Subject: Compact hydraulic power unit for lift tables

We supply builders of scissor lift tables and need our own compact three-phase hydraulic power unit. It feeds one single-acting cylinder. We expect to sell 2,000 a year.

The cylinder takes 2.5 litres over its stroke. The heaviest table needs 16 MPa, an empty one about 1 MPa. Full lift should take no more than 65 seconds. With the power off the load must stay up. Lowering works without the motor, from a 24 V DC button, and a full stroke down should take 45 to 75 seconds whether the table is loaded or empty. We set the pressure limit for each table, anywhere from 7 to 18 MPa, and it must then stay set.

Please use the motor we already buy: 1.5 kW, 380 V, 1,400 r/min, frame 90 with B14 face (spigot 95 x 3, four M8 on a 115 circle, flange 140, shaft 24 x 50 with an 8 mm key). It is 232 mm long behind its face, 176 across, and its terminal box rises 123 above the shaft. It weighs 13.3 kg. The hose end is G3/8 (ISO 228).

The unit bolts to a flat floor with M10 bolts, in a space 560 long, 280 wide and 240 high, loose cables aside. One end of that space is open, and the oil side must be cleanable from there without unbolting the unit. Filled, it should weigh no more than 27 kg. Expect dusty workshops at 5 to 30 °C and up to three full lifts an hour.

Our factory cost aim is 200 euros, motor included. We have a general machine shop with grinding, sheet metal work, welding, coating and a moulding department. Foundries, forges, stampers, extruders, heat treaters and hydraulic component dealers are all within reach.

# The design

**What the cylinder asks of the pump**

2.5 litres in 65 s is 2.3 L/min, or 1.65 ml a turn at 1,400 r/min before leakage. The motor gives 1,500 W / 146.6 rad/s = 10.2 N m. I take 20 MPa as the design pressure, so that a limit set at 18 has something above it. At 85% mechanical efficiency the motor could then turn 10.2 x 0.85 x 2π / 20 = 2.7 ml. I aim for 2.1 ml, between the two.

**Fitting under 240 mm**

A motor standing on a tank is the usual compact arrangement, but the motor alone is 232 high, and no manifold or tank fits in the 8 mm left. So everything lies in line: motor, valve manifold, round tank. A pump in the open between manifold and tank would add its 82 mm to a 504 mm unit and pass 560. The pump therefore goes inside the tank, where its outer leakage does no harm.

The shaft axis sits 95 above the floor. That clears the 178 mm tank and its bead, and puts the terminal box at 218. A 4 mm steel foot carries the manifold on a raised saddle. Its 10 mm of height hides the two M10 heads and washers, which need 8.4.

The motor could bolt straight to the manifold, but its M8 screws on 115 would come through at the rim of the tank's neck, just where the tank has to seal. A separate adapter takes these screws from its front and joins the manifold with four M6 outside.

**A pump that still delivers at pressure**

A piston pump would manage the pressure, but its many fitted parts fight the cost aim. A gear pump with fixed side clearance is cheapest. However, 0.05 mm at each gear face at 18 MPa would pass roughly h³·p·10/(12·μ) = 3.75 L/min a side with 0.03 Pa s oil and a leak path ten times as wide as it is long, more than the pump makes. So the gears run between floating bronze blocks, which delivery pressure presses against them. A 3-shaped seal in each block's back bounds about 465 mm² of pressure area, against an estimated 404 to 442 mm² that pushes back. At worst that is only 5% over, so the push-back has to be worked out in full before release, and the seal's line moved if it proves higher.

The gears have 14 teeth of module 1.5, are 10.1 wide and stand 22 apart. Displacement is 2π x 10.1 x (12.47² − 11² − 1.6) = 2.09 ml. That gives 2.92 L/min ideal and about 2.7 at an assumed 93%. Torque at 20 MPa is 20 x 2.09 / 2π = 6.7 N m ideal, about 7.8 real.

Each gear is pushed sideways with about 4.2 kN. Two 12 x 15 bushes share it: 2,100 / 180 = 12 MPa. The gears are cut on their shafts in 16MnCr5, case-hardened and ground.

The body is 6061-T6. Across the bores, 20 MPa x 47 mm is carried by two side walls of 10.5, an average of 45 MPa. Bending raises the peak to an estimated 100, against a yield of about 240. As the pressure comes and goes this is 50 ± 50, and 50 / 97 + 50 / 260 = 0.71 of what fatigue allows. To keep that wall whole, delivery leaves through a channel in the front cover.

The motor's key drives a floating coupling, whose slot drives a tang on the gear shaft. The 0.3 mm of play in the slot takes up the small offset between the shafts. The coupling's room is dry, and a weep slot leads any oil past the shaft seal to the outside, where it can be seen.

**Holding, limiting and letting down**

A spool valve leaks past its clearance, so the load is held only on seats: an 8 mm ball on a lapped cone, and a bought, normally closed solenoid poppet valve. The bought valve needs a 3/4-16 UNF cavity. I give my check and relief valves the same cavity, so one set of form tools cuts all three.

The relief poppet closes a 3 mm seat of 7.07 mm². Its spring holds 141 N at 20 MPa and changes by 2.2 MPa a turn. A pin across the adjuster's waist stops it at about 5 and 20 MPa, since one and a half turns more would reach 23, above the design pressure. A locknut keeps the setting. The spring is squeezed by 9.3 mm at 20 MPa. One a tenth too weak needs 9.3 / 0.9 = 10.3, and one a tenth too stiff 9.3 / 1.1 = 8.5. It therefore stands on shims, nominally 1 mm, picked for each valve.

A plain orifice is the cheap way to control lowering. Flow follows the root of pressure, so from 1 to 16 MPa it would vary fourfold, and the allowed times differ by only 1.7. A sprung spool instead keeps the drop across a 1.6 mm orifice nearly constant. On the spool's 28 mm² the spring gives 0.38 to 0.49 MPa, hence about 2.5 to 2.8 L/min.

**Oil, and getting at it**

The tank takes 3.7 litres. The strainer draws 50 mm below the axis. Stopping with 10 mm of oil above that leaves about 1 litre behind, so 2.7 can be used. Strainer, pipes and pump all fit within the tank's 120 mm neck. After four screws the tank pulls straight off toward the open end. Close to the neck, 76 from the axis, these screws would hide behind the tank's shoulder at 89. They sit 102.9 out instead, on four arms of the manifold. A long 10 mm socket, 14.5 thick, then passes the bead by 102.9 - 7.3 - 91.7 = 3.9 mm. The lower far screw lies 22.6 to the side of the drain's axis, so the socket passes the boss by 22.6 - 7.3 - 12.5 = 2.8 mm.

One full lift and descent turns about 40 kJ of load energy and 11 kJ of pump loss into heat. Three an hour make 43 W. On 0.124 m² of tank at 10 W/m²K that is a 34 K rise, so I fit no cooler.

**Making 2,000 a year**

Manifold and adapter are gravity die cast in A356. Milling the manifold from solid wastes metal and hours on every piece, while a die spreads over the volume. Pressure die casting traps gas that blisters in the T6 treatment this pressure needs. Iron would add over 3 kg and use up the mass margin. The dies ask for 2° of draft outside, 3° in pockets, and 1.5 mm of stock on machined faces. The manifold is also impregnated. Its thinnest wall between an oil passage and the coupling's room is 3.6 mm.

The pump body is sawn from an extrusion with its void already in it, and the covers are milled from flat bar, so neither needs a casting die. Valve parts are turned from bar, and the relief valve's shims punched from strip. The tank is two spun cups of 1.5 mm steel, which need mandrels rather than drawing dies, welded to a laser-cut flange. Pipes and backing strips are injection moulded, and the pressure seals are pressed in a mould.

Motor, solenoid valve, bushes, shaft seal, O-rings, strainer, plugs, breather and fasteners are bought.

**Order of assembly**

The relief valve is first tried on a test block, with a loose 3 mm pin as its stop. Shims bring it to 20 MPa there, and then its own pin is pressed in. Valves, throttle and return pipe go into the manifold first. The pump is stacked on its front cover: dowels, seal, body, front block, gears, rear block, rear cover, two tie screws. The shaft seal follows over the tang. Two long M8 bolts hold the pump to the manifold, then come suction pipe, magnet and strainer. The motor gets its adapter and greased coupling and joins from the other side. Coil, port plugs, foot and tank follow. Last, the relief valve is set against a gauge and locked.

**Check against the request**

- Lift in 65 s: about 56 s at 93% volumetric efficiency; to be tested.
- Lowering in 45 to 75 s: 53 to 60 s calculated; to be tested at 1 and 16 MPa.
- Load stays up: held on seats only; leakage to be tested.
- Limit from 7 to 18 MPa: met, range about 5 to 20; that it stays set is to be tested. The pin stops the adjuster at the design pressure, with 18 still within reach. A spring a tenth too weak would use up that gap, so shims bring each valve to 20 on the gauge at its stop.
- 2.5 litres: met, about 2.7.
- Space: met, 504 x 249 x 218 with the relief adjuster fully out, in 560 x 280 x 240.
- Mass: met, 24.5 kg with oil, of 27 allowed.
- Motor, G3/8 hose, 24 V and M10 floor bolts: met. The adapter has a 95 recess and four 9 mm holes on 115, the coupling a 24 bore with an 8 mm keyway, the port a G3/8 thread, the coil 24 V and the foot four 11 mm holes.
- Three lifts an hour at 30 °C: oil near 64 °C by estimate; to be tested.
- Cleaning in place: met by calculation, to be tested. The tank comes off toward the open end. Its four screws lie 200 mm in, but a long socket reaches them from there, with 3.9 mm to spare at the tank's bead and 2.8 at the drain boss. The drain sits at 45° because the tank's underside is 6 mm off the floor, so about a third of a litre stays in until the tank is off.
- Dust, and starting at 5 °C: to be tested. Each full lift draws 2.5 litres of workshop air into the tank, and a plain vented cap would let its dust in, so the breather has a 40 micron filter element.
- 200 euros: not costed; quotes and shop hours must be added up before release. The shared valve cavity, extruded body, spun tank and bought solenoid valve serve it.

Three more weak spots stay open. Until it is bolted down, the dry unit leans on the motor's cowl; it needs a support under the motor, which isn't in the model yet. A wrong phase order gives no lift and starves the pump. The table's control box needs a phase-sequence relay against this, which I have still to ask for. The manifold depends on heat treatment and impregnation done outside, and must not be used without them. Each treated batch therefore gets a hardness check, with 80 HB as the least, and all passages of each manifold that see delivery or load pressure are proved at 1.5 x 20 = 30 MPa before assembly. These include the lowering passage up to the throttle, where that thinnest wall lies.

design.py (build123d, millimetres) builds the pieces and their assembly, and ends with product, the parts list, where each made piece names the folder of its shop programs. Its other words: bodies: what moves as one, the first standing still; joins: how the copies of a body hold; joints: a tree, each at 0 in the pose drawn; after: joints that move first; holds_by: the pair that keeps a setting, or hand, or load; flexible: thin and springy; stops: copies that meet at the end of a range; couples: gears, screws, belts and cables; springs: their two ends; order: each copy with the way it comes from, and how far; show: about six seconds of the product at work; stands: false if it is held, hung or bolted down; mounted: what a wall, door or bench holds; part_of: the larger machine; yearly: how many are made in a year; spec: the ratings, loads, sizes and flows of such a product; harnesses: wires and cables with their ends, holds and runs, cut to length; fills: oil, gas, sand, potting or vacuum in a vessel, not drawn; tolerances: datums, sizes and fits that matter, by piece. Part 1 of 2:

FILE: design.py
"""Compact AC hydraulic power unit: 380 V, 1.5 kW, 2.1 ml a turn, 20 MPa, for one single-acting cylinder.

Pieces on the main axis are drawn in the unit's frame: z runs from the manifold's tank face toward the tank,
y is up and x points to the far side. Valves are drawn on their seats, nose toward -z.
"""
import math
from collections import namedtuple

from build123d import *


Thread = namedtuple("Thread", "d pitch core")
M5, M6, M8, M10 = Thread(5, 0.8, 4.2), Thread(6, 1, 5), Thread(8, 1.25, 6.8), Thread(10, 1.5, 8.5)
M10F, M12F, M14F = Thread(10, 1, 9), Thread(12, 1, 11), Thread(14, 1, 13)
M14C, M16F, M18F = Thread(14, 1.5, 12.5), Thread(16, 1.5, 14.5), Thread(18, 1.5, 16.5)
G14, G38 = Thread(13.157, 1.337, 11.8), Thread(16.662, 1.337, 15)  # ISO 228 G1/4 and G3/8
UNF = Thread(19.05, 1.588, 17.5)  # 3/4-16
CLEAR_M6, CLEAR_M8, CLEAR_M10, UNDERCUT = 6.6, 9, 11, 2
CONE_RISE = 0.5 / math.tan(math.radians(30))  # of a 60 degree cone, for each mm of diameter
AXIS_H = 95  # main axis above the floor
STOCK, DRAFT, POCKET_DRAFT, POCKET_R = 1.5, 2, 3, 2.5  # castings

# Manifold
BLOCK_T, BLOCK_W, BLOCK_TOP, BLOCK_FOOT = 38, 113, 68, -81
MID_Z = -BLOCK_T / 2  # plane of the valves, ports and galleries
SIDE_X, SIDE_H = 54, 84  # milled seats of the valves
PAD_W, PAD_GROOVE, PAD_GROOVE_DEEP = 103, 5, 2
EAR_X, EAR_Y, EAR_W, EAR_H, EAR_T = 62, 58, 16, 18, 20
LUG_X, LUG_Y, LUG_R = 87, 55, 8  # so far out that a long socket passes the tank's bead and drain boss
SPIGOT_D, SPIGOT_H, SPIGOT_LEAD = 119.4, 14, 2  # in a tank neck of 120
TANK_GROOVE_D, TANK_GROOVE_Z, TANK_GROOVE_W = 114.4, 5.5, 4.8  # for an O-ring of 3.53
REGISTER_D, REGISTER_H, REGISTER_PLAY = 56, 5, 0.04  # centres the adapter
CHAMBER_D, CHAMBER_END = 38, 4  # room for the coupling
WEEP_W, WEEP_DEEP, WEEP_END = 5, 2, -42  # leads what the shaft seal weeps out of that room
BLOCK_POCKETS = [(0, 43, 44, 15, 28), (0, -57, 58, 38, 28),  # x, y, width, height, depth
                 *[(s * x, y, width, height, 12) for s in (-1, 1) for x, y, width, height in ((42, -3, 17, 20), (39, 41, 22, 12), (42, -52, 17, 20))]]
KIDNEYS, KIDNEY_FLOOR = [(39, 24, -3, 112), (39, 24, 177, 33), (46, 14, 270, 30)], -2  # radius, width, start and sweep
PORT_X, PORT_THREAD, PORT_DEEP = 34, 14.5, 17.5  # G3/8: P on the near side, T on the far side
PORT_SPOT, PLUG_SPOT, SPOT_DEEP = 24.2, 21, 1  # spot faces that centre the bonded seals
STACK_HOLES = [(x, MID_Z + z) for x in (-45, -15, 15, 45) for z in (-12.5, 12.5)]  # M5, for add-on valves
GALLERY_D, GALLERY_X = 7, 37.5
CHECK_Y, LOWER_Y, THROTTLE_Y = -27, 20, 26
GALLERY_END, RETURN_DEEP = CHECK_Y + 4, SPIGOT_H - MID_Z - 4
THROTTLE_SEAT, LOWER_PASSAGE = 27, (6.8, 77.5)  # below the far side
FOOT_SCREW_Y = 41
HOLES = {"ear": (13, 16), "lug": (11, 14), "stack": (9, 11.5), "pump": (18.5, 20.5), "foot": (22, 26.5),
         "return": (16, 18), "plug": (13, THROTTLE_SEAT), "throttle": (12, 16)}  # thread, drill depth

# Size 08 cavity, 3/4-16 UNF with a 12.7 nose bore, and the outside that all three cartridges share
CAVITY_SEAL_D, CAVITY_SEAL_H, CAVITY_MOUTH = 20.6, 2.9, 21.2  # the 15 degree O-ring cone of ISO 11926, its edge broken
CAVITY_THREAD, CAVITY_STEP, CAVITY_REAM, CAVITY_DEEP = 14, 18.2, 31, 32
NOSE_BORE, NOSE_DRILL, NOSE_MOUTH, NOSE_D, NOSE_END = 12.7, 12.4, 21, 12.64, -28
NOSE_GROOVE_D, NOSE_GROOVE_Z, GROOVE_W, BACKUP_T = 9.8, -26.5, 2.5, 1.2  # for an O-ring and, on its low side, a back-up ring
NOSE_GROOVE_TOP = NOSE_GROOVE_Z + GROOVE_W + BACKUP_T
NECK_D, NECK_L, THREAD_END, VALVE_HEX, VALVE_HEAD = 16.8, 3, -11.5, 22, 8
SEAT_Z, SIDE_PORT_D, SIDE_PORT_Z = -21, 3.5, -17.5

# Check valve
BALL_D, BALL_BORE, BALL_LIFT = 8, 8.2, 3
BALL_INLET, BALL_SEAT = 5, 6  # the seat is a lapped 90 degree cone between these
BALL_Z = SEAT_Z - BALL_SEAT / 2 + BALL_D / math.sqrt(2)
CHECK_TAP = (14, 16)
CAP_HEX, CAP_HEAD, CAP_L, CAP_COLLAR, CAP_NECK, CAP_STEM = 17, 4, 14, 1.3, 8.4, 4.8
CAP_Z = VALVE_HEAD + 1.5  # on its bonded seal
CAP_TIP = BALL_Z + BALL_D / 2 + BALL_LIFT - CAP_Z
CHECK_SPRING = {"wire": 0.6, "outer": 6.5, "active_coils": 7, "free_length": 13.6}  # opens at 0.1 MPa
CHECK_SPRING_Z = BALL_Z + math.sqrt(BALL_D**2 - (CHECK_SPRING["outer"] - 2 * CHECK_SPRING["wire"]) ** 2) / 2
CHECK_SPRING_L = CAP_Z - CAP_L - CHECK_SPRING_Z

# Relief valve
RELIEF_H, RELIEF_SEAT, RELIEF_LIFT, RELIEF_TAP = 60, 3, 2.5, (19, 23.5)
GUIDE_BORE, GUIDE_DRILL, SPRING_BORE, SPRING_DRILL, SPRING_FLOOR, SEAL_LEAD = 7, 6.9, 12, 11.9, -8.5, 1.5
POPPET_TIP, POPPET_NECK, POPPET_GUIDE, POPPET_COLLAR, SPRING_PIN = 1.2, 5, 6.95, 11, 6.5
POPPET_GUIDE_Z, POPPET_COLLAR_Z, POPPET_SPRING_Z, POPPET_VENT, POPPET_CROSS = -15, -7, -5, 2.5, 2
RELIEF_SPRING = {"wire": 1.8, "outer": 11, "active_coils": 9, "free_length": 37.3}  # 141 N: 20 MPa on the seat, and 2.2 MPa a turn
RELIEF_SPRING_L = 28
SHIM_T = 1  # nominal stack under the spring; 0.2 to 2 makes good a spring a tenth off
TURNS_IN, TURNS_OUT = 0, 7  # from 20 MPa, the design pressure: no further up, and down to 5
STOP_PIN, STOP_X = (3, 20, 0.6), 4.5  # crosses the adjuster's waist, and ends its travel both ways
ADJUSTER_Z = POPPET_SPRING_Z + RELIEF_SPRING_L
ADJUSTER_D, ADJUSTER_GROOVE_D, ADJUSTER_GROOVE_Z, ADJUSTER_NECK = 11.94, 9.1, ADJUSTER_Z + 2, 12.4
WAIST_D, WAIST_START = 5.8, ADJUSTER_Z + 7
STOP_Z = WAIST_START + TURNS_OUT * M14F.pitch + STOP_PIN[0] / 2
WAIST_END = STOP_Z + STOP_PIN[0] / 2 + TURNS_IN * M14F.pitch
ADJUSTER_THREAD_Z = WAIST_END + 3
ADJUSTER_HEAD_D, ADJUSTER_HEAD_H, ADJUSTER_KEY, ADJUSTER_SOCKET, LOCKNUT_H, LOCK_TURNS = 18, 4, 6, 6, 7, 2.5
ADJUSTER_HEAD_Z = RELIEF_H + LOCKNUT_H + LOCK_TURNS * M14F.pitch
ADJUSTER_TOP = ADJUSTER_HEAD_Z + ADJUSTER_HEAD_H

# Lowering valve
TUBE_D, COIL_W, COIL_L, COIL_UP, COIL_DOWN, COIL_NUT_D, COIL_NUT_H = 13, 31, 44, 15, 27, 22, 8
COIL_END = VALVE_HEAD + COIL_L
LEAD_Z, LOWER_SEAT, LOWER_LIFT, LOWER_TOP = 38, 5, 2, 4

# Pressure-compensated throttle: spool and spring keep 0.5 MPa across the orifice, so that any load sinks at 2.5 to 2.9 L/min
THROTTLE_D, THROTTLE_TIP, THROTTLE_THREAD, THROTTLE_TOP, THROTTLE_COLLAR, THROTTLE_SLOT = 8.4, -14.5, -10, 15, (11.4, 2), (1.5, 1.5)
SPOOL_BORE, SPOOL_D, SPOOL_START, SPOOL_END, SPOOL_STROKE, SPOOL_POCKET = 6, 5.97, -11.5, 3, 4.5, 4.4
SPOOL_FLOOR, HONE_RELIEF_D, HONE_RELIEF_W = SPOOL_END + SPOOL_STROKE, 6.4, 1.5  # the hone runs out beyond the ports
ORIFICE_D, ORIFICE_Z, ORIFICE_L = 1.6, -9.5, 1
METER_D, METER_Z, METER_STROKE = 1.6, 4.3, 1.9  # the two ports that the spool's skirt covers, and its stroke under full load
SPOOL_PIN = (1.5, 8, 0.35)
SPOOL_PIN_Z, SPOOL_SPRING_Z = SPOOL_START - SPOOL_PIN[0] / 2, ORIFICE_Z + ORIFICE_L
SPOOL_SPRING, SPOOL_SPRING_L = {"wire": 0.6, "outer": 4, "active_coils": 20, "free_length": 26.5}, 20

# Motor, IEC 90 B14: spigot 95 x 3, four M8 on 115, flange 140, shaft 24 x 50 with a key 8 x 7
B14_SPIGOT, B14_SPIGOT_H, B14_CIRCLE, B14_FLANGE, B14_TAP = 95, 3, 115, 140, 14
SHAFT_D, SHAFT_L, KEY_W, KEY_TOP, KEY_L = 24, 50, 8, 15, 40
MOTOR_Z = -64
FRAME_D, FIN_D, FIN_T, FIN_PITCH, FIN_START, FRAME_END = 146, 166, 2.5, 9, -71, -226
COWL_D, COWL_T, COWL_START, COWL_END, COWL_R, COWL_SCREW_Z = 176, 1, -208, -296, 34, -216
BOX_W, BOX_Z, BOX_BASE, BOX_SHOULDER, BOX_TOP = 82, -116, 75, 111, 123
BOX_SCREWS = [(-36, BOX_Z + 36), (36, BOX_Z - 36)]

# Adapter and coupling
BELL_D, BELL_BOSS_R, PLATE_T = 132, 11.5, 9
ADAPTER_FLOOR, ADAPTER_BORE_D, RECESS_H = 10, 14, B14_SPIGOT_H + 0.5
ADAPTER_POCKET = (70, 118, 22)  # inner and outer diameter, spoke width
COUPLING_D, COUPLING_BACK, COUPLING_FRONT, COUPLING_FLOAT = 36, -50, 3, 0.5
COUPLING_FLOOR = MOTOR_Z + SHAFT_L + COUPLING_FLOAT
KEYWAY_TOP, RUNOUT_D, RUNOUT_W, SLOT_W, SLOT_FLOOR, SLOT_LEAD = 15.3, 31, 4, 5.3, -10, 1

# Gear pump
MODULE, TEETH, SHIFT, BACKLASH, CENTRES = 1.5, 14, 0.37, 0.06, 22
GEAR_BORE, TIP_D, GEAR_W, JOURNAL_D, JOURNAL_L = 25, 24.94, 10.1, 11.96, 15.5
TANG_T, TANG_R, TANG_END, TANG_ROOT = 5, 0.5, SLOT_FLOOR + COUPLING_FLOAT, COUPLING_FRONT + 1  # its greased play takes up the shafts' offset
TANG_D, TANG_LEAD, SHAFT_RAMP = 11, 0.8, 2  # the shaft seal's lip clears the tang, and rides up the ramp behind it
PUMP_W, PUMP_H, PUMP_R, PUMP_X = 68, 76, 11, -CENTRES / 2
COVER_T, BUSH_BLOCK_L, END_FLOAT = 20, 16, 0.1
BUSH_D, BUSH_BORE, BUSH_L, BUSH_MOUTH = 14, 12, 15, 15  # each bush is sunk 0.5 below both faces of its block
BODY_L = 2 * BUSH_BLOCK_L + GEAR_W + END_FLOAT
BODY_Z = SPIGOT_H + COVER_T
GEAR_Z, REAR_Z, PUMP_END = BODY_Z + BODY_L / 2, BODY_Z + BODY_L, BODY_Z + BODY_L + COVER_T
PILOT_BORE, PILOT_D, PILOT_H, SHAFT_HOLE, LIP_SEAL_D, LIP_SEAL_W, LIP_SEAT = 32, 31.96, 8, 13, 22, 7, 8
PILOT_GROOVE_D, PILOT_GROOVE_Z, PILOT_LEAD = 29.1, -5.5, 1.5  # its O-ring keeps the tank's oil out of the coupling's room
GEAR_AT = [(0, 0), (-CENTRES, 0)]
OUTLET, INLET, INLET_D, INLET_TAP = (PUMP_X, CHECK_Y), (PUMP_X, 14), 10, (13.5, 16)
DELIVERY, CHANNEL_W, CHANNEL_DEEP = (PUMP_X, -11), 6, 5  # the body's wall stays whole: a channel in the front cover leads on to the outlet
INLET_RING_D, INLET_RING_DEEP = 21.2, 1.5  # for an O-ring 16 x 2 under the suction pipe's collar
MOUNT_AT = [(PUMP_X + s * 22, -s * 25) for s in (1, -1)]
TIE_AT = [(x, -y) for x, y in MOUNT_AT]
DOWEL_AT = [(PUMP_X + 29, 13), (PUMP_X - 29, -16)]  # uneven, so that the body goes on one way only
DOWEL_D, DOWEL_L, DOWEL_PRESS, DOWEL_SLIP, DOWEL_DRILL, DOWEL_DEEP = 4, 12, 3.98, 4.03, 3.8, 7
CORD, CORD_GROOVE, SEAL_LAND = 1.78, 1.4, 3.5  # face seals: cord, groove depth, from a bore to the groove's middle
OUTLET_RING = 12.5  # middle of the outlet seal's groove
BUSH_BLOCK_D, WAIST_R = 24.96, 3.5
THREE_R, THREE_TURN, THREE_DEEP = 8, 11.75, 1.8  # the 3-shaped groove: 465 mm2 outside it press a block on the gears, 404 to 442 lift it
THREE_W, THREE_H, THREE_LIP, THREE_OVER = 1.9, 2.15, 1.2, 0.3  # the seal; its ends are pressed against the bore
BACKING_W, BACKING_H = 0.9, 0.8  # the hard strip that rides on its lip and shuts the block's end float
TRAP_W, TRAP_Y, TRAP_DEEP, DRAIN_Y, DRAIN_DEEP = 5, 2, 1, 10, 1

# Pipes
Elbow = namedtuple("Elbow", "thread bore screwed collar run drop")
PIPE_THREAD, PIPE_DRAFT, PIPE_COLLAR_T = 11, 0.75, 2.5
STRAINER_Z, STRAINER_TOP, STRAINER_D, STRAINER_H = 134, -30, 40, 20  # all within the tank's neck, so that the tank pulls straight off
RETURN_AT, RETURN_Z, RETURN_LEAN = (GALLERY_X, CHECK_Y), 40, 40  # its leg ends as low as the strainer, and far from it
SUCTION = Elbow(M16F, 10.4, PIPE_THREAD, 25, STRAINER_Z - PUMP_END + PIPE_THREAD, INLET[1] - STRAINER_TOP + PIPE_THREAD)
RETURN = Elbow(M12F, 7.6, 14, 17, RETURN_Z - SPIGOT_H + 14, 29)

# Tank
TANK_D, TANK_T, TANK_L, TANK_NECK = 178, 1.5, 208, 120
TANK_R = TANK_D / 2 - TANK_T
NECK_MOUTH, NECK_LEAD = 122, 20  # the neck's lead-in for the O-ring and its angle
SHOULDER_Z, SHOULDER_RISE, SEAM_Z, LIP_L, LIP_PLAY = 20, 9, 114, 8, 0.2
BEAD_Z, BEAD_H, BEAD_W = 124, 3.5, 6
FLANGE_W, FLANGE_D, FLANGE_T, FLANGE_HOLE = 18, 134, 3, 123.4  # the width is that of its ears
FILLER_Z, FILLER_D, FILLER_H, FILLER_HOLE, FILLER_SPIGOT = 49, 30, 9, 22, 4
BREATHER_D, BREATHER_H, FILTER_D, FILTER_BORE, FILTER_Z = 26, 16, 22, 10, 3
BOSS_Z, BOSS_ANGLE, BOSS_D, BOSS_H, BOSS_HOLE, BOSS_SPIGOT = 170, 45, 25, 10, 20, 2.5  # drain, low on the far side
BOSS_SPOT, BOSS_SPOT_DEEP, COPPER_T = 18.5, 0.7, 1.5  # centres the plug's copper ring

# Foot, drawn on the floor
FOOT_T, FOOT_SADDLE, FOOT_BEND_R, FOOT_CORNER_R = 4, 34, 4, 4
FOOT_RISE = AXIS_H + BLOCK_FOOT - FOOT_T
FOOT_X, FOOT_Y, NOTCH_Y, NOTCH_BACK, NOTCH_FRONT, FOOT_HOLES = 89, 112, 72, -49, 12, (77, 99)

LOW, HIGH = (Align.CENTER, Align.CENTER, Align.MIN), (Align.CENTER, Align.CENTER, Align.MAX)
CUT = Mode.SUBTRACT


def corners(x, y):
    return [(i * x, j * y) for i in (-1, 1) for j in (-1, 1)]


def on_side(side, y):
    """A seat on the manifold's near (-1) or far (+1) side; z points out, x up."""
    return Location(Plane((side * SIDE_X, y, MID_Z), (0, 1, 0), (side, 0, 0)))


def on_top(x, y, z):
    return Location(Plane((x, y, z), (1, 0, 0), (0, 1, 0)))


def below(x, y, z):
    return Location(Plane((x, y, z), (1, 0, 0), (0, -1, 0)))


def behind(x, y, z):
    return Location((x, y, z), (180, 0, 0))


def across(x, z):
    """The middle of a cross hole along y."""
    return Location((x, 0, z), (90, 0, 0))


def turned(*profile):
    """The solid that a closed list of (diameter, z) gives about the z axis."""
    with BuildPart() as solid:
        with BuildSketch(Plane.XZ):
            with BuildLine():
                Polyline(*[(d / 2, z) for d, z in profile], close=True)
            make_face()
        revolve(axis=Axis.Z)
    return solid.part


def ring(outer, inner, z0, z1):
    return turned((inner, z0), (outer, z0), (outer, z1), (inner, z1))


def point(d):
    """Height of a 118 degree drill point."""
    return d / 2 * math.tan(math.radians(31))


def drilled(d, depth):
    return turned((0, 0), (d, 0), (d, -depth), (0, -depth - point(d)))


def tapped(thread, length, depth, flat=False):
    d, _, core = thread
    return turned((0, 0), (d, 0), (d, -length), (core, -length), (core, -depth), (0, -depth - (0 if flat else point(core))))


def hexagon(flats, z0, z1):
    with BuildPart() as bar:
        with BuildSketch(Plane.XY.offset(z0)):
            RegularPolygon(flats / 2, 6, major_radius=False)
        extrude(amount=z1 - z0)
    return bar.part


def cavity():
    with BuildPart() as room:
        add(turned((0, 0), (CAVITY_SEAL_D, 0), (UNF.d, -CAVITY_SEAL_H), (0, -CAVITY_SEAL_H)))
        add(turned((0, 0), (CAVITY_MOUTH, 0), (0, -CAVITY_MOUTH / 2)))
        add(tapped(UNF, CAVITY_THREAD, CAVITY_STEP))
        add(turned((0, -NOSE_MOUTH + 4 * CONE_RISE), (NOSE_BORE + 4, -NOSE_MOUTH + 4 * CONE_RISE), (NOSE_BORE, -NOSE_MOUTH),  # 30 degree lead-in
                   (NOSE_BORE, -CAVITY_REAM), (0, -CAVITY_REAM)))
        add(drilled(NOSE_DRILL, CAVITY_DEEP))
    return room.part


# Manifold and adapter

def pocket(sketch, depth):
    """What the die cores out under a sketch, with draft and a rounded floor."""
    with BuildPart() as core:
        extrude(sketch.sketch, depth, taper=POCKET_DRAFT)
        fillet(core.edges().group_by(Axis.Z)[-1 if depth > 0 else 0], POCKET_R)
    return core.part


def manifold_casting():
    """As it leaves the die, parted at the motor face, with stock on all that is machined."""
    back = Plane.XY.offset(-BLOCK_T - STOCK)
    foot = BLOCK_FOOT - STOCK - 1
    with BuildPart() as casting:
        with BuildSketch(back):
            with Locations((0, foot)):
                RectangleRounded(BLOCK_W, LUG_Y - foot, 4, align=(Align.CENTER, Align.MIN))
        extrude(amount=BLOCK_T + 2 * STOCK, taper=DRAFT)
        with BuildSketch(back):  # port pad
            RectangleRounded(PAD_W, 2 * (BLOCK_TOP + STOCK + 1), 3)
        extrude(amount=BLOCK_T + 2 * STOCK, taper=DRAFT)
        with BuildSketch(back):  # arms for the tank's screws
            with Locations((0, LUG_Y), (0, -LUG_Y)):
                RectangleRounded(2 * (LUG_X + LUG_R), 2 * LUG_R, LUG_R - 1)
        extrude(amount=BLOCK_T + 2 * STOCK, taper=DRAFT)
        with BuildSketch(back):  # ears for the adapter
            with Locations(*corners(EAR_X, EAR_Y)):
                RectangleRounded(EAR_W, EAR_H, 4)
        extrude(amount=EAR_T + STOCK, taper=DRAFT)
        with BuildSketch(back):  # tank spigot; it runs down to the parting, so that the die needs no slides
            Circle(SPIGOT_D / 2 + 2 * STOCK)
        extrude(amount=BLOCK_T + 2 * STOCK + SPIGOT_H, taper=DRAFT)
        with BuildSketch(back):
            Circle(REGISTER_D / 2 + STOCK)
        extrude(amount=-REGISTER_H, taper=DRAFT)
        with BuildSketch(back.offset(-REGISTER_H)):
            Circle(CHAMBER_D / 2 - 1)
        extrude(amount=REGISTER_H + BLOCK_T + CHAMBER_END, taper=DRAFT, mode=CUT)
        for x, y, width, height, depth in BLOCK_POCKETS:
            with BuildSketch(back, mode=Mode.PRIVATE) as mouth:
                with Locations((x, y)):
                    RectangleRounded(width, height, 5)
            add(pocket(mouth, depth), mode=CUT)
        with BuildSketch(Plane.XY.offset(SPIGOT_H + STOCK), mode=Mode.PRIVATE) as kidneys:  # the spigot is cored out between its bosses
            for radius, width, start, angle in KIDNEYS:
                SlotArc(Edge.make_circle(radius, start_angle=start, end_angle=start + angle), width)
        add(pocket(kidneys, KIDNEY_FLOOR - SPIGOT_H - STOCK), mode=CUT)
    return casting.part


def make_manifold():
    with BuildPart() as block:
        add(manifold_casting())
        # faces, tank spigot with its groove, and the adapter's register
        groove, register, tip = TANK_GROOVE_Z + TANK_GROOVE_W, REGISTER_D - REGISTER_PLAY, -BLOCK_T - REGISTER_H
        add(turned((0, tip), (register - 1, tip), (register, tip + 0.5), (register, -BLOCK_T), (230, -BLOCK_T), (230, 0), (SPIGOT_D, 0),
                   (SPIGOT_D, TANK_GROOVE_Z), (TANK_GROOVE_D, TANK_GROOVE_Z), (TANK_GROOVE_D, groove), (SPIGOT_D, groove),
                   (SPIGOT_D, SPIGOT_H - SPIGOT_LEAD), (SPIGOT_D - SPIGOT_LEAD / CONE_RISE, SPIGOT_H), (0, SPIGOT_H)), mode=Mode.INTERSECT)
        with Locations(on_top(0, BLOCK_TOP, MID_Z), below(0, BLOCK_FOOT, MID_Z)):
            Box(2 * BLOCK_W, 2 * BLOCK_T, 10, align=LOW, mode=CUT)
        with Locations(on_side(-1, 0), on_side(1, 0)):
            Box(SIDE_H, BLOCK_T, 10, align=LOW, mode=CUT)
        with Locations(on_top(0, BLOCK_TOP, MID_Z)):
            Box(PAD_GROOVE, BLOCK_T, PAD_GROOVE_DEEP, align=HIGH, mode=CUT)
        # coupling chamber and the pump's pilot bore
        add(turned((0, tip), (CHAMBER_D, tip), (CHAMBER_D, CHAMBER_END), (PILOT_BORE, CHAMBER_END), (PILOT_BORE, SPIGOT_H - PILOT_LEAD),
                   (PILOT_BORE + PILOT_LEAD / CONE_RISE, SPIGOT_H), (0, SPIGOT_H)), mode=CUT)
        with Locations((0, 0, -BLOCK_T + WEEP_DEEP)):
            Box(WEEP_W, -WEEP_END, REGISTER_H + WEEP_DEEP, align=(Align.CENTER, Align.MAX, Align.MAX), mode=CUT)
        # lowering valve and check valve on the near side, relief valve on the far side
        with Locations(on_side(-1, LOWER_Y), on_side(-1, CHECK_Y), on_side(1, CHECK_Y)):
            add(cavity(), mode=CUT)
        # delivery: from the pump to the noses of check valve and relief valve
        with Locations((*OUTLET, SPIGOT_H)):
            add(drilled(GALLERY_D, SPIGOT_H - MID_Z), mode=CUT)
        with Locations(on_side(-1, CHECK_Y)):
            add(drilled(GALLERY_D, 2 * SIDE_X - CAVITY_REAM), mode=CUT)
        # ports, each with a gallery down to the valves' side ports
        with Locations(*[on_top(s * PORT_X, BLOCK_TOP, MID_Z) for s in (-1, 1)]):
            add(tapped(G38, PORT_THREAD, PORT_DEEP, flat=True), mode=CUT)
            Cylinder(PORT_SPOT / 2, SPOT_DEEP, align=HIGH, mode=CUT)
        with Locations(*[on_top(s * GALLERY_X, BLOCK_TOP, MID_Z) for s in (-1, 1)]):
            add(drilled(GALLERY_D, BLOCK_TOP - GALLERY_END), mode=CUT)
        # lowering: from the valve's nose through the throttle into the T gallery, and on to the return pipe
        with Locations(on_side(1, THROTTLE_Y)):
            add(tapped(G14, *HOLES["plug"], flat=True), mode=CUT)
            Cylinder(PLUG_SPOT / 2, SPOT_DEEP, align=HIGH, mode=CUT)
            add(drilled(*LOWER_PASSAGE), mode=CUT)
            with Locations((0, 0, -THROTTLE_SEAT)):
                add(tapped(M10F, *HOLES["throttle"]), mode=CUT)
        with Locations((*RETURN_AT, SPIGOT_H)):
            add(tapped(M12F, *HOLES["return"]), mode=CUT)
            add(drilled(GALLERY_D, RETURN_DEEP), mode=CUT)
        for thread, use, places in (
                (M8, "pump", [(x, y, SPIGOT_H) for x, y in MOUNT_AT]),
                (M6, "lug", corners(LUG_X, LUG_Y)),
                (M6, "ear", [behind(x, y, -BLOCK_T) for x, y in corners(EAR_X, EAR_Y)]),
                (M5, "stack", [on_top(x, BLOCK_TOP, z) for x, z in STACK_HOLES]),
                (M10, "foot", [below(s * FOOT_SCREW_Y, BLOCK_FOOT, MID_Z) for s in (-1, 1)])):
            with Locations(*places):
                add(tapped(thread, *HOLES[use]), mode=CUT)
    return block.part


def adapter_casting():
    """As it leaves the die, parted behind the plate."""
    parting, front = Plane.XY.offset(-BLOCK_T - PLATE_T), Plane.XY.offset(-BLOCK_T + STOCK)
    bell = -BLOCK_T - PLATE_T - MOTOR_Z + STOCK
    inner, outer, spoke = ADAPTER_POCKET
    with BuildPart() as casting:
        with BuildSketch(parting):
            RectangleRounded(2 * EAR_X + EAR_W, 2 * EAR_Y + EAR_H, 6)
        extrude(amount=PLATE_T + STOCK, taper=DRAFT)
        with BuildSketch(parting):
            Circle(BELL_D / 2)
        extrude(amount=-bell, taper=DRAFT)
        with BuildSketch(parting):
            with PolarLocations(B14_CIRCLE / 2, 4, 45):
                Circle(BELL_BOSS_R)
        extrude(amount=-bell, taper=DRAFT)
        with BuildSketch(front, mode=Mode.PRIVATE) as pockets:
            Circle(outer / 2)
            Circle(inner / 2, mode=CUT)
            for angle in (45, -45):
                Rectangle(2 * outer, spoke, rotation=angle, mode=CUT)
            fillet(pockets.vertices(), 4)
        add(pocket(pockets, MOTOR_Z + ADAPTER_FLOOR + BLOCK_T - STOCK), mode=CUT)
        with BuildSketch(front):
            Circle(REGISTER_D / 2 - STOCK)
        extrude(amount=MOTOR_Z + BLOCK_T - 2 * STOCK, taper=DRAFT, mode=CUT)
    return casting.part


def make_adapter():
    with BuildPart() as adapter:
        add(adapter_casting())
        # IEC 90 B14 recess, and the bore for the manifold's register
        add(turned((220, MOTOR_Z), (B14_SPIGOT + 1, MOTOR_Z), (B14_SPIGOT, MOTOR_Z + 0.5), (B14_SPIGOT, MOTOR_Z + RECESS_H),
                   (REGISTER_D, MOTOR_Z + RECESS_H), (REGISTER_D, -BLOCK_T), (220, -BLOCK_T)), mode=Mode.INTERSECT)
        with Locations((0, 0, -BLOCK_T)):
            with PolarLocations(B14_CIRCLE / 2, 4, 45):
                CounterBoreHole(CLEAR_M8 / 2, ADAPTER_BORE_D / 2, -BLOCK_T - MOTOR_Z - ADAPTER_FLOOR)
            with Locations(*corners(EAR_X, EAR_Y)):
                Hole(CLEAR_M6 / 2)
    return adapter.part


def make_coupling():
    runout = COUPLING_FLOOR - RUNOUT_W
    with BuildPart() as coupling:
        add(turned((SHAFT_D + 1, COUPLING_BACK), (COUPLING_D - 1, COUPLING_BACK), (COUPLING_D, COUPLING_BACK + 0.5), (COUPLING_D, COUPLING_FRONT - 0.5),
                   (COUPLING_D - 1, COUPLING_FRONT), (0, COUPLING_FRONT), (0, COUPLING_FLOOR), (RUNOUT_D, COUPLING_FLOOR), (RUNOUT_D, runout),
                   (SHAFT_D, runout), (SHAFT_D, COUPLING_BACK + 0.5)))
        with Locations((0, 0, COUPLING_BACK)):  # keyway 8 x 3.3 for the motor's shaft of 24
            Box(KEYWAY_TOP, KEY_W, runout - COUPLING_BACK, align=(Align.MIN, Align.CENTER, Align.MIN), mode=CUT)
        with BuildSketch(Plane.YZ):  # the slot, and the lead-in that finds the pump's tang
            with Locations((0, SLOT_FLOOR)):
                RectangleRounded(SLOT_W, COUPLING_D, TANG_R, align=(Align.CENTER, Align.MIN))
            with Locations((0, COUPLING_FRONT)):
                RegularPolygon(SLOT_W / 2 + SLOT_LEAD, 4)
        extrude(amount=COUPLING_D, both=True, mode=CUT)
    return coupling.part


# Gear pump

def pump_outline():
    with BuildSketch() as outline:
        with Locations((PUMP_X, 0)):
            RectangleRounded(PUMP_W, PUMP_H, PUMP_R)
    return outline.sketch


def pump_room(bore):
    """The figure-eight bore, with the inlet slot above the mesh and a short delivery slot below it."""
    with BuildSketch() as room:
        with Locations(*GEAR_AT):
            Circle(bore / 2)
        for (x, y), width in ((INLET, INLET_D), (DELIVERY, GALLERY_D)):
            with Locations((x, y / 2)):
                SlotCenterToCenter(abs(y), width, rotation=90)
    return room.sketch


def cover_seal_line():
    """Middle of the groove round bore, inlet and outlet: four arcs and their common tangents."""
    arcs = [(Vector(GEAR_AT[0]), GEAR_BORE), (Vector(INLET), INLET_D), (Vector(GEAR_AT[1]), GEAR_BORE), (Vector(OUTLET), GALLERY_D)]
    arcs = [(centre, d / 2 + SEAL_LAND) for centre, d in arcs]
    tangents = []
    for (a, ra), (b, rb) in zip(arcs, arcs[1:] + arcs[:1]):
        out = (b - a).normalized().rotate(Axis.Z, -math.degrees(math.acos((ra - rb) / (b - a).length)))
        tangents.append((a + out * ra, b + out * rb))
    with BuildLine() as line:
        for (start, end), (following, _) in zip(tangents, tangents[1:] + tangents[:1]):
            Line(start, end)
            TangentArc(end, following, tangent=end - start)
    return line.wire()


def three_line(r):
    """At r from the journals: from the bore's wall beside the inlet, round each journal by the delivery side, and over the waist."""
    turn, beyond = THREE_TURN - r, GEAR_BORE / 2 + 1.5
    with BuildLine() as line:
        Line((-turn, beyond), (-turn, THREE_TURN))
        TangentArc((-turn, THREE_TURN), (0, r), tangent=(0, -1))
        ThreePointArc((0, r), (r, 0), (-r, 0))
        TangentArc((-r, 0), (r - CENTRES, 0), tangent=(0, 1))
        ThreePointArc((r - CENTRES, 0), (-CENTRES - r, 0), (-CENTRES, r))
        TangentArc((-CENTRES, r), (turn - CENTRES, THREE_TURN), tangent=(1, 0))
        Line((turn - CENTRES, THREE_TURN), (turn - CENTRES, beyond))
    return line.wire()


def three_strip(width, bore):
    """A strip along the low-pressure wall of the 3-shaped groove, its ends cut to a bore."""
    low, high = three_line(THREE_R), three_line(THREE_R + width)
    with BuildSketch() as strip:
        with BuildLine():
            add([low, high])
            for end in (0, 1):
                Line(low @ end, high @ end)
        make_face()
        add([Pos(centre) * Circle(bore / 2, mode=Mode.PRIVATE) for centre in GEAR_AT], mode=Mode.INTERSECT)
    return strip.sketch


def band(line, width):
    """What a cutter of that width sweeps along a line."""
    with BuildSketch() as swept:
        for edge in line.edges():
            SlotArc(edge, width)
    return swept.sketch


def drain_line():
    """In covers and bush blocks, from both journals to the inlet slot: the bushes' ends and the shaft seal see no pressure."""
    return Wire.make_polygon([GEAR_AT[0], (PUMP_X, DRAIN_Y), GEAR_AT[1]], close=False)


def make_pump_body():
    with BuildPart() as body:
        with BuildSketch():
            add(pump_outline())
            add(pump_room(GEAR_BORE), mode=CUT)
            with Locations(*MOUNT_AT, *TIE_AT):
                Circle(CLEAR_M8 / 2, mode=CUT)
        extrude(amount=BODY_L)
        middle = Face(cover_seal_line())
        with BuildSketch(Plane.XY, Plane.XY.offset(BODY_L - CORD_GROOVE)):
            offset(middle, GROOVE_W / 2)
            add(offset(middle, -GROOVE_W / 2, mode=Mode.PRIVATE), mode=CUT)
        extrude(amount=CORD_GROOVE, mode=CUT)
        with Locations(*[behind(x, y, 0) for x, y in DOWEL_AT]):
            add(tapped(Thread(DOWEL_SLIP, 0, DOWEL_DRILL), DOWEL_DEEP, DOWEL_DEEP + 1), mode=CUT)
    return body.part


def make_front_cover():
    with BuildPart() as cover:
        with BuildSketch():
            add(pump_outline())
        extrude(amount=COVER_T)
        add(turned((0, 0), (PILOT_D, 0), (PILOT_D, 0.5 - PILOT_H), (PILOT_D - 1, -PILOT_H), (0, -PILOT_H)))
        add(ring(PILOT_BORE, PILOT_GROOVE_D, PILOT_GROOVE_Z, PILOT_GROOVE_Z + GROOVE_W), mode=CUT)
        add(turned((0, -PILOT_H), (LIP_SEAL_D + 1, -PILOT_H), (LIP_SEAL_D, 0.5 - PILOT_H), (LIP_SEAL_D, LIP_SEAT - PILOT_H),
                   (SHAFT_HOLE, LIP_SEAT - PILOT_H), (SHAFT_HOLE, COVER_T), (0, COVER_T)), mode=CUT)
        for places, d in ((MOUNT_AT, CLEAR_M8), (TIE_AT, M8.d), (DOWEL_AT, DOWEL_PRESS), ([OUTLET], GALLERY_D)):
            with Locations(*places):
                Hole(d / 2)
        with Locations(OUTLET):
            add(ring(OUTLET_RING + GROOVE_W, OUTLET_RING - GROOVE_W, 0, CORD_GROOVE), mode=CUT)
        with BuildSketch(Plane.XY.offset(COVER_T)):
            add(band(drain_line(), GROOVE_W))
        extrude(amount=-DRAIN_DEEP, mode=CUT)
        with BuildSketch(Plane.XY.offset(COVER_T)):
            add(band(Wire.make_polygon([DELIVERY, OUTLET], close=False), CHANNEL_W))
        extrude(amount=-CHANNEL_DEEP, mode=CUT)
    return cover.part


def make_rear_cover():
    with BuildPart() as cover:
        with BuildSketch():
            add(pump_outline())
        extrude(amount=COVER_T)
        with Locations(*MOUNT_AT, *TIE_AT):
            Hole(CLEAR_M8 / 2)
        with Locations((*INLET, COVER_T)):
            add(tapped(M16F, *INLET_TAP, flat=True), mode=CUT)
            Cylinder(INLET_RING_D / 2, INLET_RING_DEEP, align=HIGH, mode=CUT)
            Hole(INLET_D / 2)
        with BuildSketch():
            add(band(drain_line(), GROOVE_W))
        extrude(amount=DRAIN_DEEP, mode=CUT)
    return cover.part


def bush_block_outline():
    with BuildSketch() as outline:
        with Locations(*GEAR_AT):
            Circle(BUSH_BLOCK_D / 2)
        fillet(outline.vertices().filter_by(lambda v: abs(v.X - PUMP_X) < 0.1), WAIST_R)
    return outline.sketch


def make_bush_block():
    """The gears run on z = 0; the pressure seal lies in the back."""
    with BuildPart() as block:
        with BuildSketch():
            add(bush_block_outline())
            with Locations(*GEAR_AT):
                Circle(BUSH_D / 2, mode=CUT)
        extrude(amount=BUSH_BLOCK_L)
        with Locations(*GEAR_AT):
            Cone(BUSH_MOUTH / 2, 0, BUSH_MOUTH / 2, align=LOW, mode=CUT)
        with BuildSketch():  # these let out the oil that the mesh traps
            with Locations(*[(PUMP_X, s * (TRAP_Y + TRAP_W)) for s in (-1, 1)]):
                SlotOverall(2 * TRAP_W, TRAP_W, rotation=90)
            add(band(drain_line(), GROOVE_W))
        extrude(amount=TRAP_DEEP, mode=CUT)
        with BuildSketch(Plane.XY.offset(BUSH_BLOCK_L)):
            add(three_strip(GROOVE_W, GEAR_BORE + 1))
        extrude(amount=-THREE_DEEP, mode=CUT)
    return block.part


def make_pressure_seal():
    """80 Shore A; the backing strip lies in its rebate."""
    with BuildPart() as seal:
        with BuildSketch():
            add(three_strip(THREE_W, GEAR_BORE + 2 * THREE_OVER))
        extrude(amount=THREE_H)
        with BuildSketch(Plane.XY.offset(THREE_LIP)):
            add(three_strip(BACKING_W, GEAR_BORE + 1))
        extrude(amount=THREE_H, mode=CUT)
    return seal.part


def make_backing_strip():
    with BuildPart() as strip:
        with BuildSketch():
            add(three_strip(BACKING_W, BUSH_BLOCK_D))
        extrude(amount=BACKING_H)
    return strip.part


def gear_section():
    """20 degree involute teeth, one of them on +x."""
    angle, pitch = math.radians(20), MODULE * TEETH / 2
    base, root = pitch * math.cos(angle), pitch + MODULE * (SHIFT - 1.25)
    half = (MODULE * (math.pi / 2 + 2 * SHIFT * math.tan(angle)) - BACKLASH) / (2 * pitch) + math.tan(angle) - angle

    def flank(r, side):
        roll = math.acos(min(1, base / r))
        return Vector(r, 0).rotate(Axis.Z, side * math.degrees(half - math.tan(roll) + roll))

    radii = [base + (TIP_D / 2 - base) * (k / 5) ** 1.5 for k in range(6)]
    with BuildSketch() as section:
        with BuildLine():
            for k in range(TEETH):
                rise, fall = ([flank(r, s).rotate(Axis.Z, 360 * k / TEETH) for r in radii] for s in (-1, 1))
                Spline(*rise)
                RadiusArc(rise[-1], fall[-1], -TIP_D / 2)
                Spline(*fall)
                ThreePointArc(fall[0], Vector(root, 0).rotate(Axis.Z, 360 * (k + 0.5) / TEETH), rise[0].rotate(Axis.Z, 360 / TEETH))
        make_face()
    return section.sketch


def journal_end(side):
    end = side * (GEAR_W / 2 + JOURNAL_L)
    return [(JOURNAL_D - 1, end), (JOURNAL_D, end - side * 0.5)]


def tang_end():
    start, root = TANG_END - GEAR_Z, TANG_ROOT - GEAR_Z
    return [(TANG_D - 1, start), (TANG_D, start + 0.5), (TANG_D, root), (JOURNAL_D, root + SHAFT_RAMP)]


def gear_on_shaft(front):
    profile = front + journal_end(1)[::-1]
    with BuildPart() as gear:
        with BuildSketch():
            add(gear_section())
        extrude(amount=GEAR_W / 2, both=True)
        add(turned((0, profile[0][1]), *profile, (0, profile[-1][1])))
    return gear.part


def make_driven_gear():
    return gear_on_shaft(journal_end(-1))


def make_drive_gear():
    with BuildPart() as gear:
        add(gear_on_shaft(tang_end()))
        with BuildSketch(Plane.YZ):  # two flats leave the tang, with a lead-in on each
            with Locations(*[(s * (TANG_T + JOURNAL_D) / 2, TANG_ROOT - GEAR_Z) for s in (-1, 1)]):
                RectangleRounded(JOURNAL_D, 2 * JOURNAL_D, TANG_R, align=(Align.CENTER, Align.MAX))
            with Locations(*[(s * TANG_T / 2, TANG_END - GEAR_Z) for s in (-1, 1)]):
                RegularPolygon(TANG_LEAD, 4)
        extrude(amount=JOURNAL_D, both=True, mode=CUT)
    return gear.part


# Valves

def cartridge_profile():
    """From the nose to the seat, without the two seal grooves."""
    return [(NOSE_D - 1, NOSE_END), (NOSE_D, NOSE_END + 0.5), (NOSE_D, THREAD_END), (UNF.d - 2, THREAD_END), (UNF.d, THREAD_END + 1), (UNF.d, 0)]


def cartridge(height):
    with BuildPart() as shell:
        add(hexagon(VALVE_HEX, 0, height))
        add(turned((0, 0), (2 * VALVE_HEX, 0), (VALVE_HEX + 4, height - 2.5), (VALVE_HEX - 1, height), (0, height)), mode=Mode.INTERSECT)
        add(turned((0, NOSE_END), *cartridge_profile(), (0, 0)))
        add(ring(UNF.d, NOSE_GROOVE_D, NOSE_GROOVE_Z, NOSE_GROOVE_TOP), mode=CUT)
        add(ring(VALVE_HEX, NECK_D, -NECK_L, 0), mode=CUT)
        with Locations(across(0, SIDE_PORT_Z)):
            Cylinder(SIDE_PORT_D / 2, UNF.d, mode=CUT)
    return shell.part


def check_seat():
    return [(BALL_INLET, SEAT_Z - (BALL_SEAT - BALL_INLET) / 2), (BALL_SEAT, SEAT_Z)]


def make_check_body():
    with BuildPart() as body:
        add(cartridge(VALVE_HEAD))
        add(turned((0, NOSE_END), (BALL_INLET, NOSE_END), *check_seat(), (0, SEAT_Z)), mode=CUT)
        add(ring(BALL_BORE, 0, SEAT_Z, VALVE_HEAD), mode=CUT)
        with Locations((0, 0, VALVE_HEAD)):
            add(tapped(M10F, *CHECK_TAP), mode=CUT)
    return body.part


def check_cap_profile():
    return [(CAP_STEM - 1, CAP_TIP), (CAP_STEM, CAP_TIP + 0.5), (CAP_STEM, -CAP_L), (M10F.d - 1.4, -CAP_L), (M10F.d, 0.7 - CAP_L), (M10F.d, 0)]


def make_check_cap():
    """Its collar centres the bonded seal; its stem guides the spring and stops the ball."""
    with BuildPart() as cap:
        add(hexagon(CAP_HEX, 0, CAP_HEAD))
        add(turned((0, 0), (2 * CAP_HEX, 0), (CAP_HEX + 3, CAP_HEAD - 2), (CAP_HEX - 1, CAP_HEAD), (0, CAP_HEAD)), mode=Mode.INTERSECT)
        add(turned((0, CAP_TIP), *check_cap_profile(), (0, 0)))
        add(ring(CAP_HEX, CAP_NECK, -CAP_COLLAR - UNDERCUT, -CAP_COLLAR), mode=CUT)
    return cap.part


def make_relief_body():
    with BuildPart() as body:
        add(cartridge(RELIEF_H))
        add(ring(RELIEF_SEAT, 0, NOSE_END, SEAT_Z), mode=CUT)
        for bore, drill, floor in ((GUIDE_BORE, GUIDE_DRILL, SEAT_Z), (SPRING_BORE, SPRING_DRILL, SPRING_FLOOR)):
            add(turned((0, floor), (drill, floor), (drill, floor + 1), (bore, floor + 1), (bore, RELIEF_H), (0, RELIEF_H)), mode=CUT)
        with Locations((0, 0, RELIEF_H)):
            add(tapped(M14F, *RELIEF_TAP), mode=CUT)
            add(turned((0, 0), (M14F.core, 0), (M14F.core, -RELIEF_TAP[1]), (SPRING_BORE, -RELIEF_TAP[1] - SEAL_LEAD), (0, -RELIEF_TAP[1] - SEAL_LEAD)), mode=CUT)
        with Locations(across(STOP_X, STOP_Z)):
            Hole(STOP_PIN[0] / 2)
    return body.part


def poppet_profile():
    """A 60 degree cone on the seat's edge, a guide, and a collar for the spring."""
    return [(POPPET_TIP, SEAT_Z - (RELIEF_SEAT - POPPET_TIP) * CONE_RISE), (POPPET_NECK, SEAT_Z + (POPPET_NECK - RELIEF_SEAT) * CONE_RISE),
            (POPPET_NECK, POPPET_GUIDE_Z - 1), (POPPET_GUIDE, POPPET_GUIDE_Z), (POPPET_GUIDE, POPPET_COLLAR_Z), (POPPET_COLLAR, POPPET_COLLAR_Z),
            (POPPET_COLLAR, POPPET_SPRING_Z - SHIM_T), (SPRING_PIN, POPPET_SPRING_Z - SHIM_T), (SPRING_PIN, -0.5), (SPRING_PIN - 1, 0)]


def make_poppet():
    profile = poppet_profile()
    with BuildPart() as poppet:
        add(turned((0, profile[0][1]), *profile, (0, 0)))
        add(drilled(POPPET_VENT, -SIDE_PORT_Z), mode=CUT)  # drains the spring's room
        with Locations(across(0, SIDE_PORT_Z)):
            Cylinder(POPPET_CROSS / 2, POPPET_COLLAR, mode=CUT)
    return poppet.part


def adjuster_profile():
    return [(SPRING_PIN - 1, RELIEF_LIFT), (SPRING_PIN, RELIEF_LIFT + 0.5), (SPRING_PIN, ADJUSTER_Z), (ADJUSTER_D - 1, ADJUSTER_Z),
            (ADJUSTER_D, ADJUSTER_Z + 0.5), (ADJUSTER_D, ADJUSTER_THREAD_Z), (M14F.d, ADJUSTER_THREAD_Z + 1), (M14F.d, ADJUSTER_HEAD_Z),
            (ADJUSTER_HEAD_D, ADJUSTER_HEAD_Z), (ADJUSTER_HEAD_D, ADJUSTER_TOP - 1), (ADJUSTER_HEAD_D - 2, ADJUSTER_TOP)]


def make_adjuster():
    """Its stem guides the spring and stops the poppet; the ends of its waist meet the stop pin."""
    with BuildPart() as screw:
        add(turned((0, RELIEF_LIFT), *adjuster_profile(), (0, ADJUSTER_TOP)))
        add(ring(M14F.d, ADJUSTER_GROOVE_D, ADJUSTER_GROOVE_Z, ADJUSTER_GROOVE_Z + GROOVE_W), mode=CUT)
        add(ring(M14F.d, WAIST_D, WAIST_START, WAIST_END), mode=CUT)
        add(ring(ADJUSTER_HEAD_D, ADJUSTER_NECK, ADJUSTER_HEAD_Z - UNDERCUT, ADJUSTER_HEAD_Z), mode=CUT)
        add(hexagon(ADJUSTER_KEY, ADJUSTER_TOP - ADJUSTER_SOCKET, ADJUSTER_TOP), mode=CUT)
        with Locations((0, 0, ADJUSTER_TOP)):
            add(drilled(ADJUSTER_KEY + 0.1, ADJUSTER_SOCKET + 2), mode=CUT)
    return screw.part


def make_spring(spring, length):
    return ring(spring["outer"], spring["outer"] - 2 * spring["wire"], 0, length)


def throttle_profile():
    """From the tip to the collar, without the thread's relief."""
    return [(THROTTLE_D - 0.6, THROTTLE_TIP), (THROTTLE_D, THROTTLE_TIP + 0.3), (THROTTLE_D, THROTTLE_THREAD), (M10F.d, THROTTLE_THREAD + 0.8),
            (M10F.d, 0), (THROTTLE_COLLAR[0], 0), THROTTLE_COLLAR]


def make_throttle():
    """Oil enters at the tip, passes the spool's orifice and leaves by the ports above the collar."""
    with BuildPart() as throttle:
        add(turned((0, THROTTLE_TIP), *throttle_profile(), (THROTTLE_D, THROTTLE_COLLAR[1]), (THROTTLE_D, THROTTLE_TOP), (0, THROTTLE_TOP)))
        add(ring(M10F.d, THROTTLE_D, -UNDERCUT, 0), mode=CUT)
        add(ring(SPOOL_BORE, 0, THROTTLE_TIP, SPOOL_FLOOR), mode=CUT)
        add(ring(HONE_RELIEF_D, 0, SPOOL_FLOOR - HONE_RELIEF_W, SPOOL_FLOOR), mode=CUT)
        add(ring(SPOOL_POCKET, 0, THROTTLE_TIP, SPOOL_SPRING_Z + SPOOL_SPRING_L), mode=CUT)
        for d, z in ((SPOOL_PIN[0], SPOOL_PIN_Z), (METER_D, METER_Z)):
            with Locations(across(0, z)):
                Hole(d / 2)
        with Locations((0, 0, THROTTLE_TOP)):
            Box(THROTTLE_D + 1, *THROTTLE_SLOT, align=HIGH, mode=CUT)
    return throttle.part


def make_spool():
    """Its skirt's edge meters, and stays sharp."""
    with BuildPart() as spool:
        add(ring(SPOOL_D, SPOOL_POCKET, SPOOL_START, SPOOL_END))
        add(ring(SPOOL_POCKET, ORIFICE_D, ORIFICE_Z, SPOOL_SPRING_Z))
    return spool.part


# Tank, pipes and foot

def front_cup_line():
    """The inside, as (r, z), from the neck to the seam."""
    with BuildLine() as line:
        FilletPolyline((TANK_NECK / 2, 0.5), (TANK_NECK / 2, SHOULDER_Z), (TANK_R, SHOULDER_Z + SHOULDER_RISE), (TANK_R, SEAM_Z), radius=8)
    return line.wire()


def neck_lead_in():
    mouth, under = (front_cup_line() @ 0).Y, TANK_NECK - 0.4
    return [(NECK_MOUTH, mouth), (under, mouth + (NECK_MOUTH - under) / 2 / math.tan(math.radians(NECK_LEAD)))]


def rear_cup_line():
    """The inside, from the closed end over the bead to the lip that enters the front cup."""
    end, lip = TANK_L - TANK_T, TANK_R - TANK_T - LIP_PLAY
    with BuildLine() as line:
        FilletPolyline((0, end), (TANK_R, end), (TANK_R, BEAD_Z + BEAD_W), (TANK_R + BEAD_H, BEAD_Z), (lip, BEAD_Z - 1.4 * BEAD_W), (lip, SEAM_Z - LIP_L), radius=5)
    return line.wire()


def cup(inside, side):
    outside = inside.offset_2d(TANK_T, side=side, closed=False)
    with BuildPart() as shell:
        with BuildSketch(Plane.XZ):
            with BuildLine():
                add([inside, outside])
                for end in (inside @ 0, inside @ 1):
                    Line(end, min(outside @ 0, outside @ 1, key=lambda p: (p - end).length))
            make_face()
        revolve(axis=Axis.Z)
    return shell.part


def make_front_cup():
    with BuildPart() as front:
        add(cup(front_cup_line(), Side.RIGHT))
        add(turned((0, 0), (NECK_MOUTH, 0), *neck_lead_in(), (0, SHOULDER_Z)), mode=CUT)
        with Locations(on_top(0, TANK_R, FILLER_Z)):
            Cylinder(FILLER_HOLE / 2, 10, mode=CUT)
    return front.part


def drain_place():
    return Rot(0, 0, BOSS_ANGLE) * below(0, -TANK_D / 2, BOSS_Z)


def make_rear_cup():
    with BuildPart() as rear:
        add(cup(rear_cup_line(), Side.LEFT))
        with Locations(drain_place()):
            Cylinder(BOSS_HOLE / 2, 10, mode=CUT)
    return rear.part


def make_tank_flange():
    with BuildPart() as flange:
        with BuildSketch():
            with Locations((0, LUG_Y), (0, -LUG_Y)):
                RectangleRounded(2 * LUG_X + FLANGE_W, FLANGE_W, FLANGE_W / 2 - 1)
            Circle(FLANGE_D / 2)
            Circle(FLANGE_HOLE / 2, mode=CUT)
            with Locations(*corners(LUG_X, LUG_Y)):
                Circle(CLEAR_M6 / 2, mode=CUT)
        extrude(amount=FLANGE_T)
    return flange.part


def filler_profile():
    return [(FILLER_HOLE - 0.2, -FILLER_SPIGOT), (FILLER_HOLE - 0.2, 0), (FILLER_D, 0), (FILLER_D, FILLER_H - 2), (FILLER_D - 4, FILLER_H)]


def make_filler_neck():
    return turned((M18F.d, -FILLER_SPIGOT), *filler_profile(), (M18F.d, FILLER_H))


def drain_profile():
    return [(BOSS_HOLE - 0.2, -BOSS_SPIGOT), (BOSS_HOLE - 0.2, 0), (BOSS_D, 0), (BOSS_D, BOSS_H - 1), (BOSS_D - 2, BOSS_H)]


def make_drain_boss():
    seat = BOSS_H - BOSS_SPOT_DEEP
    return turned((M14C.d, -BOSS_SPIGOT), *drain_profile(), (BOSS_SPOT, BOSS_H), (BOSS_SPOT, seat), (M14C.d, seat))


def elbow_cores(elbow):
    """The two bores, each narrowing toward the corner at the origin; the screwed leg's runs past it."""
    narrow, past, second = 2 * math.tan(math.radians(PIPE_DRAFT)), elbow.bore / 2, elbow.bore - 0.8
    run = turned((0, -elbow.run), (elbow.bore, -elbow.run), (elbow.bore - narrow * (elbow.run + past), past), (0, past))
    drop = turned((0, elbow.drop), (second, elbow.drop), (second - narrow * elbow.drop, 0), (0, 0))
    return run, below(0, 0, 0) * drop


def make_elbow(elbow):
    """Its thread is timed so that the leg points down when the collar seats."""
    d, seat = elbow.thread.d, elbow.screwed - elbow.run
    draft = (elbow.collar - d) / 4 * math.tan(math.radians(2 * PIPE_DRAFT))
    with BuildPart() as pipe:
        add(ring(d, 0, -elbow.run, d / 2 + 0.5))
        add(turned((d, seat - draft), (elbow.collar, seat + draft), (elbow.collar, seat + PIPE_COLLAR_T), (d, seat + PIPE_COLLAR_T + 1)))
        with Locations(below(0, 0, 0)):
            Cylinder(d / 2, elbow.drop, align=LOW)
        add(elbow_cores(elbow), mode=CUT)
    return pipe.part


def make_suction_pipe():
    return make_elbow(SUCTION)


def make_return_pipe():
    return make_elbow(RETURN)

def foot_section():
    """Middle of the sheet, as (x, z): a saddle with 45 degree flanks lifts the manifold over its screw heads."""
    low, high, half = FOOT_T / 2, FOOT_T / 2 + FOOT_RISE, FOOT_SADDLE / 2
    return [(-FOOT_X, low), (MID_Z - half - FOOT_RISE, low), (MID_Z - half, high), (MID_Z + half, high), (MID_Z + half + FOOT_RISE, low), (FOOT_X, low)]


def foot_plan():
    near = [(-FOOT_X, -FOOT_Y), (NOTCH_BACK, -FOOT_Y), (NOTCH_BACK, -NOTCH_Y), (NOTCH_FRONT, -NOTCH_Y), (NOTCH_FRONT + FOOT_Y - NOTCH_Y, -FOOT_Y), (FOOT_X, -FOOT_Y)]
    return near + [(x, -y) for x, y in reversed(near)]
